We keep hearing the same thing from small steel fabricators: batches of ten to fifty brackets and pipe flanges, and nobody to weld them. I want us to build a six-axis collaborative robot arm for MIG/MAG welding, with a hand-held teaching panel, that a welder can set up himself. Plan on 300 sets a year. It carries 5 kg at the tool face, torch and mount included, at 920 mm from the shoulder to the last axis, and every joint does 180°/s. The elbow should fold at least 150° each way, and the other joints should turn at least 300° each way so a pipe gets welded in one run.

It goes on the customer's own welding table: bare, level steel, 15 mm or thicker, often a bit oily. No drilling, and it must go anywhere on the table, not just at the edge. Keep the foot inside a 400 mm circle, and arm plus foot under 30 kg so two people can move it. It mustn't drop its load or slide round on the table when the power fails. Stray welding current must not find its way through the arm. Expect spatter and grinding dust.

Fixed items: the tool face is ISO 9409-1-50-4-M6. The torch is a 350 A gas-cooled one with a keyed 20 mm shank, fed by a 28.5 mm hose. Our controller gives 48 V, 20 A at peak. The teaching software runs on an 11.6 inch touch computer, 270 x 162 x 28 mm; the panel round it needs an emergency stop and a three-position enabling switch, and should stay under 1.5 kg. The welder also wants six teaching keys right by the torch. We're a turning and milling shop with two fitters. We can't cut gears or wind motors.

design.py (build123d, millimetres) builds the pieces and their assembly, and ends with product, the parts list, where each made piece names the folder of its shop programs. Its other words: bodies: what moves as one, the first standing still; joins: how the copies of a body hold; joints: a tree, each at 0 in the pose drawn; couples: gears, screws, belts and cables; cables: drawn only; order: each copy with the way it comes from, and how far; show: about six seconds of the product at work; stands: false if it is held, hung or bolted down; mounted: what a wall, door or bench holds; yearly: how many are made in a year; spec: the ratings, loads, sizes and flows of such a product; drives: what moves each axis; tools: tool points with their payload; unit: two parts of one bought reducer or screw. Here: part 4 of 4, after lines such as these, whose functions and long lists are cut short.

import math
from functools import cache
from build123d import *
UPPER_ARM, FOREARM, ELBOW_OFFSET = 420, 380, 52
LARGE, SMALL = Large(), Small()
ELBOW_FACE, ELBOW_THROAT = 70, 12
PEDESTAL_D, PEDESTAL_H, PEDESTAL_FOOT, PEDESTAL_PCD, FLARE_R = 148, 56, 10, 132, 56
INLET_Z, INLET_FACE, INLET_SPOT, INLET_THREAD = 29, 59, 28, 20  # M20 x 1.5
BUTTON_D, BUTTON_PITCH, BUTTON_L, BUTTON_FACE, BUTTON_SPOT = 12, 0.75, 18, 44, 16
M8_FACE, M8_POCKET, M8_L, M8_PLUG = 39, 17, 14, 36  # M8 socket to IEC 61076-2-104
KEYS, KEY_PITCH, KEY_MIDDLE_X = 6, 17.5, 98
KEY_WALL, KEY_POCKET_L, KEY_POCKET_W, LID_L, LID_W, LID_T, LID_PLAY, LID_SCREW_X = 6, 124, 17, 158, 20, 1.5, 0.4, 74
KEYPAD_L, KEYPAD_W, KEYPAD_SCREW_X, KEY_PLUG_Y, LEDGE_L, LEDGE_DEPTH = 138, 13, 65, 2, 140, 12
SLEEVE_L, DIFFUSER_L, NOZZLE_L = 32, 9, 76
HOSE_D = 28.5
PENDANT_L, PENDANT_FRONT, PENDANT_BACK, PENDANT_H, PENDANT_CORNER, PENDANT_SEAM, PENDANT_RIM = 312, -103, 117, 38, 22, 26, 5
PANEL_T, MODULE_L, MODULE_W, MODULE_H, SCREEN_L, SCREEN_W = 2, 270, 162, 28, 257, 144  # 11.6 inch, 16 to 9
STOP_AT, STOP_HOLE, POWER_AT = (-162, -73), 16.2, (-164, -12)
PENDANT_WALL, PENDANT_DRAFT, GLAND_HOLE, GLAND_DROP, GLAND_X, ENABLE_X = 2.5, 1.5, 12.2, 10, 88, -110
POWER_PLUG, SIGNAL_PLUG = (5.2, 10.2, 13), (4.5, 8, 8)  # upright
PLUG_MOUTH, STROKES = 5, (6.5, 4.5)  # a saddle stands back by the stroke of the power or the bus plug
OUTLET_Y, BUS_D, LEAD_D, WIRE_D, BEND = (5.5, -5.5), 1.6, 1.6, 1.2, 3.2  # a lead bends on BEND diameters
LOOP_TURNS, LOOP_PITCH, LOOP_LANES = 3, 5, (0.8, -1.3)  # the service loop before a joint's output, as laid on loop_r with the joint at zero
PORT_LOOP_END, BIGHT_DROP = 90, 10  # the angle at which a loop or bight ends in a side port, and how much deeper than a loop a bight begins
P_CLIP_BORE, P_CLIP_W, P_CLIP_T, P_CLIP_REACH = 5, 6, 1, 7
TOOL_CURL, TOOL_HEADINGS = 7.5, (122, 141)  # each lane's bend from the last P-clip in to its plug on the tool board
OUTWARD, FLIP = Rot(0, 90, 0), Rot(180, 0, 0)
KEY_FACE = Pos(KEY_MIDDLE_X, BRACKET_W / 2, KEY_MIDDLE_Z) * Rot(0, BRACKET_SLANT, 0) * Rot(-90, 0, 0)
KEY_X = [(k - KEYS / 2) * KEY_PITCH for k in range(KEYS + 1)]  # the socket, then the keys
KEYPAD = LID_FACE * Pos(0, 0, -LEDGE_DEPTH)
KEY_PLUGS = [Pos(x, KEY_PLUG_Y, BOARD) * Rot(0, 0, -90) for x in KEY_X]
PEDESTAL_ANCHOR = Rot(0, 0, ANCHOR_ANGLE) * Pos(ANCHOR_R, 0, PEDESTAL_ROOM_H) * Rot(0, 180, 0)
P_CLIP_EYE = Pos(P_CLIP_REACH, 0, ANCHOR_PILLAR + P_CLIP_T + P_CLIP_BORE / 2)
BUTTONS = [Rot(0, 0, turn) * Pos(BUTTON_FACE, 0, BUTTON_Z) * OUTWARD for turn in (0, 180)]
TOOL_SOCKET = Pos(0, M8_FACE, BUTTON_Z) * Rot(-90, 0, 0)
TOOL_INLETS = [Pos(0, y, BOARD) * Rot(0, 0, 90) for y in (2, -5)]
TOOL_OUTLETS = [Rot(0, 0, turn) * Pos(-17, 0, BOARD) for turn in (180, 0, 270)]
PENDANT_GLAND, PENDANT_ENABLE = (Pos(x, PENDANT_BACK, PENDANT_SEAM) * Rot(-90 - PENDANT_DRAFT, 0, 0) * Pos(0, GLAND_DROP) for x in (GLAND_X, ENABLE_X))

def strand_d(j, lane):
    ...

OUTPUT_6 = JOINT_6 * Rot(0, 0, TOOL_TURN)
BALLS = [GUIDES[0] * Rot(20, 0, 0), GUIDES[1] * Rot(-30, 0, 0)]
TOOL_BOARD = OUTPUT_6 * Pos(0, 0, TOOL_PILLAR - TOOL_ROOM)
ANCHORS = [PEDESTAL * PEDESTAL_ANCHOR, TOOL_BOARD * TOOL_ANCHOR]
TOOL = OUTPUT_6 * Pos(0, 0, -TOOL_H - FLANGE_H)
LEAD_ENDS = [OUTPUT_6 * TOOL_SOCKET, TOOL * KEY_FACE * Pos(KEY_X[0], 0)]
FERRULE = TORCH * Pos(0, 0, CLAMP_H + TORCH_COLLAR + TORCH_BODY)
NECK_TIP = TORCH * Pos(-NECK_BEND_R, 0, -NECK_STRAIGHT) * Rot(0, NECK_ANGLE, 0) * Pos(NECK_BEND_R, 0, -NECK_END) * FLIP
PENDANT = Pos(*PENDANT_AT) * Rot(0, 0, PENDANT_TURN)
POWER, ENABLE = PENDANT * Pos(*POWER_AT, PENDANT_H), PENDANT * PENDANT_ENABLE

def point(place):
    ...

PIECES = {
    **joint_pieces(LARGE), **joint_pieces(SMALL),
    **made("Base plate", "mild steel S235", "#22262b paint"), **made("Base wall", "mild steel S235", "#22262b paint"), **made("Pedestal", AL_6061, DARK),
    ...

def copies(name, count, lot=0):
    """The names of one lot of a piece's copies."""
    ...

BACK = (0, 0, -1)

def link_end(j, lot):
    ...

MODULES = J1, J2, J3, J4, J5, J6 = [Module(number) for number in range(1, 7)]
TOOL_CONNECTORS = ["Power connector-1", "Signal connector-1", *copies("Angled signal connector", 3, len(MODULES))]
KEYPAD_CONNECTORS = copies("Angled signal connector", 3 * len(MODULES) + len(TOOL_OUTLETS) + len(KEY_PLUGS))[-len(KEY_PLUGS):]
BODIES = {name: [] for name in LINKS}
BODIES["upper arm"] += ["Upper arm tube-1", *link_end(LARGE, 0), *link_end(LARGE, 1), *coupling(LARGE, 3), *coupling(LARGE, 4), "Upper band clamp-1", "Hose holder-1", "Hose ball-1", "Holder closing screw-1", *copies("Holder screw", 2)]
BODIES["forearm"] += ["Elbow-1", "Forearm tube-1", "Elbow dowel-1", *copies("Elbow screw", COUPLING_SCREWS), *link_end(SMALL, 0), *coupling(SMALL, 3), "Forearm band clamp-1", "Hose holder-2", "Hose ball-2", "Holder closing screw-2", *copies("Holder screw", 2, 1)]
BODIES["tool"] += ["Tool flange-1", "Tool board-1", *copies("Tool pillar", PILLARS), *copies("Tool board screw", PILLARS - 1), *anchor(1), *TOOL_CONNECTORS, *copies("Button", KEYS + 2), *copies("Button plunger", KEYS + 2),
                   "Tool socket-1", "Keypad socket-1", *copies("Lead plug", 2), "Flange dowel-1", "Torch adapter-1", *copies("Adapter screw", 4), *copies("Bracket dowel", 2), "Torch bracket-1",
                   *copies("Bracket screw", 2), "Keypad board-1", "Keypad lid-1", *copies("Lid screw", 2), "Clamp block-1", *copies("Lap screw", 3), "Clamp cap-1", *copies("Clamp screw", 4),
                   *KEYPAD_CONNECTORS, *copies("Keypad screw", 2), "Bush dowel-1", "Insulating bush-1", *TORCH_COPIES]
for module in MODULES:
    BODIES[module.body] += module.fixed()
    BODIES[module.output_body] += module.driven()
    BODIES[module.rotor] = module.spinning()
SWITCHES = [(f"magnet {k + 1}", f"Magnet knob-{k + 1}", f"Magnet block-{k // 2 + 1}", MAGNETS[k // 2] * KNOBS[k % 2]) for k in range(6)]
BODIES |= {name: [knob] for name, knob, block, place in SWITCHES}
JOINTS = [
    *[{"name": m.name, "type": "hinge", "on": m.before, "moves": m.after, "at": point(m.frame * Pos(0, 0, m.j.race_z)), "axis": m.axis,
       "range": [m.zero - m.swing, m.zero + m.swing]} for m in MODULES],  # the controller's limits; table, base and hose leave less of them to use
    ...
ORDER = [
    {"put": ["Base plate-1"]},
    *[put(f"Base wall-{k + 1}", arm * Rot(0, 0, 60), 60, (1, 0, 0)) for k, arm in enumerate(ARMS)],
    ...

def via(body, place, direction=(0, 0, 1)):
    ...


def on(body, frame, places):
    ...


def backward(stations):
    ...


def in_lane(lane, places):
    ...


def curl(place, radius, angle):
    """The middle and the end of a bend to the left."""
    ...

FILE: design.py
def lead_out(j, r):
    """The harness leaves a joint's cable tube and curls outward onto the radius r, which it reaches on the x axis."""
    bend = BEND * j.power_d + LOOP_LANES[0]
    radius = max((r**2 - bend**2) / (2 * r), (BEND + 0.5) * j.power_d)
    angle = 90 + math.degrees(math.atan2(radius, bend))
    knee = Pos(r - radius, 0, j.nose_z - 1 - bend) * Rot(0, 0, 90 - angle) * Pos(0, -radius)
    return [knee * Pos(-bend, 0, bend) * OUTWARD, knee, *curl(knee, radius, angle)]


def service_loop(module, end=PORT_LOOP_END, bottom=None):
    """Loose turns round a joint's axis. Their length stays: they draw in as the joint winds them up, and open toward the wall as it turns back."""
    turns = LOOP_TURNS + module.zero / 360
    r, steps = module.j.loop_r * LOOP_TURNS / turns, round(6 * turns)
    lead = lead_out(module.j, r)
    top = lead[-1].position.Z
    drop = LOOP_TURNS * LOOP_PITCH if bottom is None else top - bottom
    along = Rot(0, 0, 90) * Rot(0, math.degrees(math.atan2(drop, math.tau * r * turns)), 0)
    coil = [Rot(0, 0, 360 * turns * k / steps) * Pos(r, 0, top - drop * k / steps) * along for k in range(1, steps + 1)]
    return [Rot(0, 0, end - 360 * turns) * place for place in lead + coil]


def clipped_loop(module, eye):
    """A service loop whose last third of a turn runs out to the eye of a P-clip, and through it."""
    x, y, z = eye.position
    return [*service_loop(module, math.degrees(math.atan2(y, x)), z)[:-2], *[eye * Pos(side * P_CLIP_W / 2, 0) for side in (-1, 1)]]


def base_section(lane):
    """J1's loop hangs in the pedestal, and a P-clip holds it before the connector."""
    eye = Pos(0, 0, -PEDESTAL_H) * PEDESTAL_ANCHOR * P_CLIP_EYE * Rot(0, 0, 90) * FLIP
    inlet = Pos(0, INLET_FACE - 10, INLET_Z - PEDESTAL_H) * Rot(0, 0, 90)
    return J1.by_tube(lane, [*clipped_loop(J1, eye), inlet])


def tool_section(lane):
    """J6's loop lies in the tool flange. A P-clip holds its lower end, and from there the cores pass under its turns and arch into their plugs."""
    loop = clipped_loop(J6, OUTPUT_6.inverse() * ANCHORS[1] * P_CLIP_EYE * Rot(0, 0, 90))
    height, bend = (POWER_PLUG, SIGNAL_PLUG)[lane][2], BEND * strand_d(SMALL, lane)
    plug = Pos(TOOL_INLETS[lane].position) * Pos(0, 0, height) * Rot(0, 0, TOOL_HEADINGS[lane])
    tail, crest = curl(loop[-1], TOOL_CURL, TOOL_HEADINGS[lane]), plug * Pos(-bend, 0, bend)
    run, _, rise = ((OUTPUT_6 * in_lane(lane, tail)[-1]).inverse() * TOOL_BOARD * crest).position
    flank = crest * Pos(-run / 2, 0, -rise / 2) * Rot(0, -2 * math.degrees(math.atan2(rise, run)), 0)
    return J6.by_tube(lane, loop + tail) + on("tool", TOOL_BOARD, [flank, crest, plug * OUTWARD])


def harness(lane):
    """The seven plugged sections of the two power cores (lane 0) or the two bus pairs (lane 1), from the base connector to the tool board.
    Each comes finished and tested: its slim plugs pass the cable tube one by one. The cores are loose and of 0.05 strands, and are tied at both ends only.
    They are laid with the joints at zero; each joint of a full turn each way has a service loop, and J3 the length of the forearm."""
    elbow = [Pos(0, 0, LARGE.nose_z - 1) * OUTWARD, Pos(ELBOW_FACE, 0, -ELBOW_OFFSET)]
    large, small = ([Pos(0, 0, -BIGHT_DROP) * Rot(0, 0, PORT_LOOP_END) * place for place in lead_out(j, j.bight_r)] for j in (LARGE, SMALL))
    sections = [(LARGE, base_section(lane)), (LARGE, J2.by_tube(lane, service_loop(J2)) + J1.by_port(lane)), (LARGE, backward(J2.by_port(lane, large)) + J3.by_port(lane, large)),
                (SMALL, J3.by_tube(lane, elbow) + J4.by_port(lane, small)), (SMALL, J4.by_tube(lane, service_loop(J4)) + J5.by_port(lane)),
                (SMALL, J5.by_tube(lane, service_loop(J5)) + J6.by_port(lane)), (SMALL, tool_section(lane))]
    return [{"d": strand_d(j, lane), "finish": f"{colour} plastic", "through": [via(body, place * Pos(0, side * strand_d(j, lane) / 2), (1, 0, 0)) for body, place in stations]}
            for j, stations in sections for side, colour in zip((-1, 1), (("red", "black"), ("violet", "white"))[lane])]


PAIR, QUAD = [(-1.5, "red"), (1.5, "black")], [(-2.25, "brown"), (-0.75, "blue"), (0.75, "white"), (2.25, "black")]
TOOL_LEADS = [{"d": WIRE_D, "finish": f"{colour} plastic", "through": [via("tool", OUTPUT_6 * end * Pos(0, 0, -length) * Rot(0, 0, turn) * Pos(0, side), BACK), via("tool", TOOL_BOARD * plug * Pos(0, -side, PLUG_MOUTH), (1, 0, 0))]}
              for end, length, turn, plug, wires in zip([*BUTTONS, TOOL_SOCKET], (BUTTON_L, BUTTON_L, M8_L), (0, 0, 90), TOOL_OUTLETS, (PAIR, PAIR, QUAD)) for side, colour in wires]
# Keys and socket are screwed home at any angle; their wires come up beside the keypad board and plug into it under the lid.
KEY_LEADS = [{"d": WIRE_D, "finish": f"{colour} plastic", "through": [
    via("tool", TOOL * KEY_FACE * Pos(x + side, 0, -BUTTON_L), BACK), via("tool", TOOL * KEYPAD * Pos(x + side, (KEYPAD_W + KEY_POCKET_W) / 4, 0.5)), via("tool", TOOL * KEYPAD * plug * Pos(0, side, PLUG_MOUTH), (1, 0, 0))]}
    for x, plug, wires in zip(KEY_X, KEY_PLUGS, [QUAD] + KEYS * [PAIR]) for side, colour in wires]
KEYPAD_LEAD = {"d": 4.5, "finish": "#3a3d42 plastic", "through": [
    via("tool", LEAD_ENDS[0] * Pos(0, 0, M8_PLUG)), via("tool", TOOL * Pos(6, 140, 12), (0.2, 0.85, -0.5)), via("tool", TOOL * Pos(25, 172, -55), (0.35, -0.1, -0.93)),
    via("tool", TOOL * Pos(58, 135, -91), (0.3, -0.95, 0.1)), via("tool", LEAD_ENDS[1] * Pos(0, 0, M8_PLUG), BACK)]}
HOSE = {"d": HOSE_D, "finish": "black plastic", "through": [
    via("tool", FERRULE * Pos(0, 0, 5)), via("tool", Pos(-78, -163, 715), (-0.12, 0.05, 1)), via("forearm", Pos(20, -45, 818), (0.55, 0.45, -0.7)),
    via("forearm", Pos(64, -20, 700), (0.2, 0.1, -1)), via("forearm", BALLS[1], BACK), via("upper arm", BALLS[0], BACK),
    via("base", Pos(241, 88, 223), (0.25, 0.35, -0.9)), via("base", Pos(278, 320, HOSE_D / 2), (0, 1, 0))]}
PENDANT_LEADS = [
    {"d": 6, "finish": "black rubber", "through": [via("base", PENDANT * PENDANT_GLAND * Pos(0, 0, MODULE_W / 2 - PENDANT_BACK)), via("base", PENDANT * PENDANT_GLAND * Pos(0, 0, 25)),
                                                   via("base", PENDANT * Pos(GLAND_X, PENDANT_BACK + 90, 3), (0, 1, 0))]},
    {"d": 3, "finish": "red plastic", "through": [via("base", PENDANT * Pos(STOP_AT[0], STOP_AT[1] + 7.5, 15), (0, 1, 0)), via("base", PENDANT * Pos(-MODULE_L / 2, STOP_AT[1] + 30, 15), (1, 0, 0))]},
    {"d": 3, "finish": "green plastic", "through": [via("base", POWER * Pos(x, 0, 2.5 - BUTTON_L), (1, 0, 0)) for x in (4, -MODULE_L / 2 - POWER_AT[0])]},
    {"d": 3, "finish": "yellow plastic", "through": [via("base", ENABLE * Pos(0, 0, z), BACK) for z in (-BUTTON_L, MODULE_W / 2 - PENDANT_BACK)]},
]


SEAM = [(9.9, 27.9, -3.5, -7.3, -10, -9.1), (10.2, 26.4, -4.7, -7.1, -10, -23.8), (10.2, 24.7, -6, -6.7, -10, -38.8), (9.7, 22.9, -7.4, -6.3, -10, -54.3),
        (8.8, 21.1, -8.7, -5.8, -10, -70.2), (7.4, 19.5, -9.8, -5.3, -10, -86.6), (5.8, 18.1, -10.7, -4.8, -10, -103.2), (4, 17.2, -11.3, -4.5, -10, -120)]
APPROACH, RETREAT, CLEAR, HOME = (1, 20, 7, 11, -10, -18), (4, 24, 10, 10, -10, -120), (-35, 8, 45, 30, 35, -60), (0, 0, 0, 0, 0, 0)


def move_to(angles, seconds, **more):
    return {"move": {module.name: angle for module, angle in zip(MODULES, angles)}, "seconds": seconds, **more}


SHOW = [{"move": {name: 180 for name, *_ in SWITCHES}, "seconds": 0.4}, move_to(APPROACH, 0.6), move_to(SEAM[0], 0.4), *[move_to(angles, 0.3, steady=True) for angles in SEAM[1:]],
        move_to(RETREAT, 0.4), move_to(CLEAR, 1.1), move_to(HOME, 1.1)]

product = {
    "name": "Six-axis welding cobot on a magnetic base",
    "yearly": 300,
    "pieces": PIECES,
    "bodies": BODIES,

    "joins": [
        # Glue on a round seat is retaining compound; seal sleeves and cable tubes are pressed in wet with it, so that no grease creeps along them
        # Metal screws go in with thread locker, keys and panel sockets with thread sealant
        *[join for module in MODULES for join in module.joins()],
        *[[wall, "Base plate-1", "weld"] for wall in copies("Base wall", 3)],  # MAG fillets from below
        *[[pin, "Base plate-1", "glue"] for pin in copies("Base dowel", 2)],  # ceramic, so bonded; the steel dowels are m6 in reamed H7 holes
        *[[f"Large coupling dowel-{k + 1}", host, "press"] for k, host in enumerate(["Pedestal-1", "Large housing-1", "Elbow-1", "Large housing-2", "Large housing-3"])],
        *[[f"Small coupling dowel-{k + 1}", host, "press"] for k, host in enumerate(["Small housing-2", "Small housing-3", "Tool flange-1", "Small housing-1"])],
        *[[pin, "Upper arm tube-1", "press"] for pin in copies("Large tube dowel", 2)], *[[pin, "Forearm tube-1", "press"] for pin in ("Small tube dowel-1", "Elbow dowel-1")],
        *[[*link_end(j, lot)[1::-1], "glue"] for j, lot in ((LARGE, 0), (LARGE, 1), (SMALL, 0))],
        ["Flange dowel-1", "Tool flange-1", "press"], *[[pin, "Torch adapter-1", "press"] for pin in copies("Bracket dowel", 2)],
        *[[copy, "Tool board-1", "solder"] for copy in TOOL_CONNECTORS],
        *[[copy, "Keypad board-1", "solder"] for copy in KEYPAD_CONNECTORS],
        ["Bush dowel-1", "Clamp block-1", "press"], ["Clamp cap-1", "Insulating bush-1", "clamp"], ["Insulating bush-1", "Torch body-1", "clamp"],
        ["Upper band clamp-1", "Upper arm tube-1", "clamp"], ["Forearm band clamp-1", "Forearm tube-1", "clamp"],
        ["Panel tape-1", "Pendant bezel-1", "glue"], ["Touch panel-1", "Panel tape-1", "glue"],
        ["Screen-1", "Touch panel-1", "glue"], *[[foot, "Pendant tub-1", "glue"] for foot in copies("Pendant foot", 4)],
    ],
    "joints": JOINTS,
    "couples": [{"follows": m.rotor, "drive": m.name, "ratio": m.j.ratio, "between": m.some("wave generator", "flexspline" if m.rides else "circular spline"), "unit": True} for m in MODULES],
    "drives": [{"joint": m.name, "by": m.some("stator", "rotor"), "rated": m.j.rated, "peak": m.j.peak, "speed": 180, "brake": True} for m in MODULES],
    "tools": [{"on": "Tool flange-1", "at": point(TOOL), "payload_kg": 5}],  # torch and bracket, 1.5 kg, are part of it
    # 48 V, 20 A peak: from the controller's 16 A breaker, contactors and braking resistor to the base connector, then board to board on the two power cores
    # (FEP, 2.5 mm2 as far as J3 and 1.5 mm2 beyond, both within that breaker's protection).
    # 12 V, 0.5 A for the gate drivers and 3.3 V, 0.2 A for processor, CAN and encoder reader: made from the 48 V on each driver board.
    # 24 V, 0.5 A: made on the tool board; it reaches the keypad board, with RS485, by the M8 lead.
    # Each motor (22 A peak on J1 to J3, 13 A on J4 to J6) hangs on the three half bridges of its own board, by the phase lead; each half bridge has its own shunt.
    # Each brake hangs on that board's low-side switch (48 V to open, then pulsed down to 24 V), by the brake lead; both encoders and their turn counter on its SPI port, by the reader lead.
    # The two wrist buttons are inputs of the tool board, the six keys of the keypad board, each by its own plugged pair.
    # The bus has four cores: a CAN pair from the controller to the six drivers and the tool board, the 24 V that enables the gate drivers,
    # and a 0 V that each board joins through 100 ohms, so that it carries no motor current.
    # The base connector has a pin for each of these six cores, and one for the protective conductor, which earths the pedestal and the arm.
    # Insulating plate, screw bushes and ceramic dowels part that earth from the magnets and the welding table; the flanged bush parts it from the torch.
    # The two channels of stop button and enabling switch, and the power button, run by their leads, terminals on the panel and the pendant's cable to the controller.
    # That cable also brings the panel its 24 V, 0.5 A, and two Ethernet pairs.
    # A stop is of category 1: the drives ramp down, then the controller cuts enable and 48 V and the brakes close.
    # The magnets hold 93 N m against turning on oiled steel (friction 0.12). J1's brake gives 48 N m at the joint, or 65 with the reducer's friction, and the controller's ramps 70 at most.
    # J1 has its full speed with the arm drawn in; the controller keeps the tool within 1 m/s, so that the brake alone stops it in about 165 mm.
    # Welding current, wire and gas run in the hose, outside the arm; it ends toward the wire feeder, which stands apart like the controller.
    "cables": [*harness(0), *harness(1), *[lead for module in MODULES for lead in module.leads()], *TOOL_LEADS, *KEY_LEADS, KEYPAD_LEAD, HOSE, *PENDANT_LEADS],
    "order": ORDER,
    "show": SHOW,
    "stands": False,
    "mounted": [*copies("Magnet block", 3), "Workpiece-1"],  # the magnets grip the steel table; the work only stands on it
    "spec": {"grams": 32100, "volts": 48, "watts": 960,  # an estimate: arm 21 kg, base 5.5, torch with mount and guides 2.3, pendant 1.3, workpiece 2
             "flows": [{"of": "argon", "bar": 0.2, "in": point(FERRULE * Pos(0, 0, -10)), "out": point(NECK_TIP * Pos(5.3, 0, NOZZLE_L)), "bore": 1.5}],
             "mates": [["Tool flange-1", "PCD 50"], ["Pedestal-1", "PCD 132"]]},
}
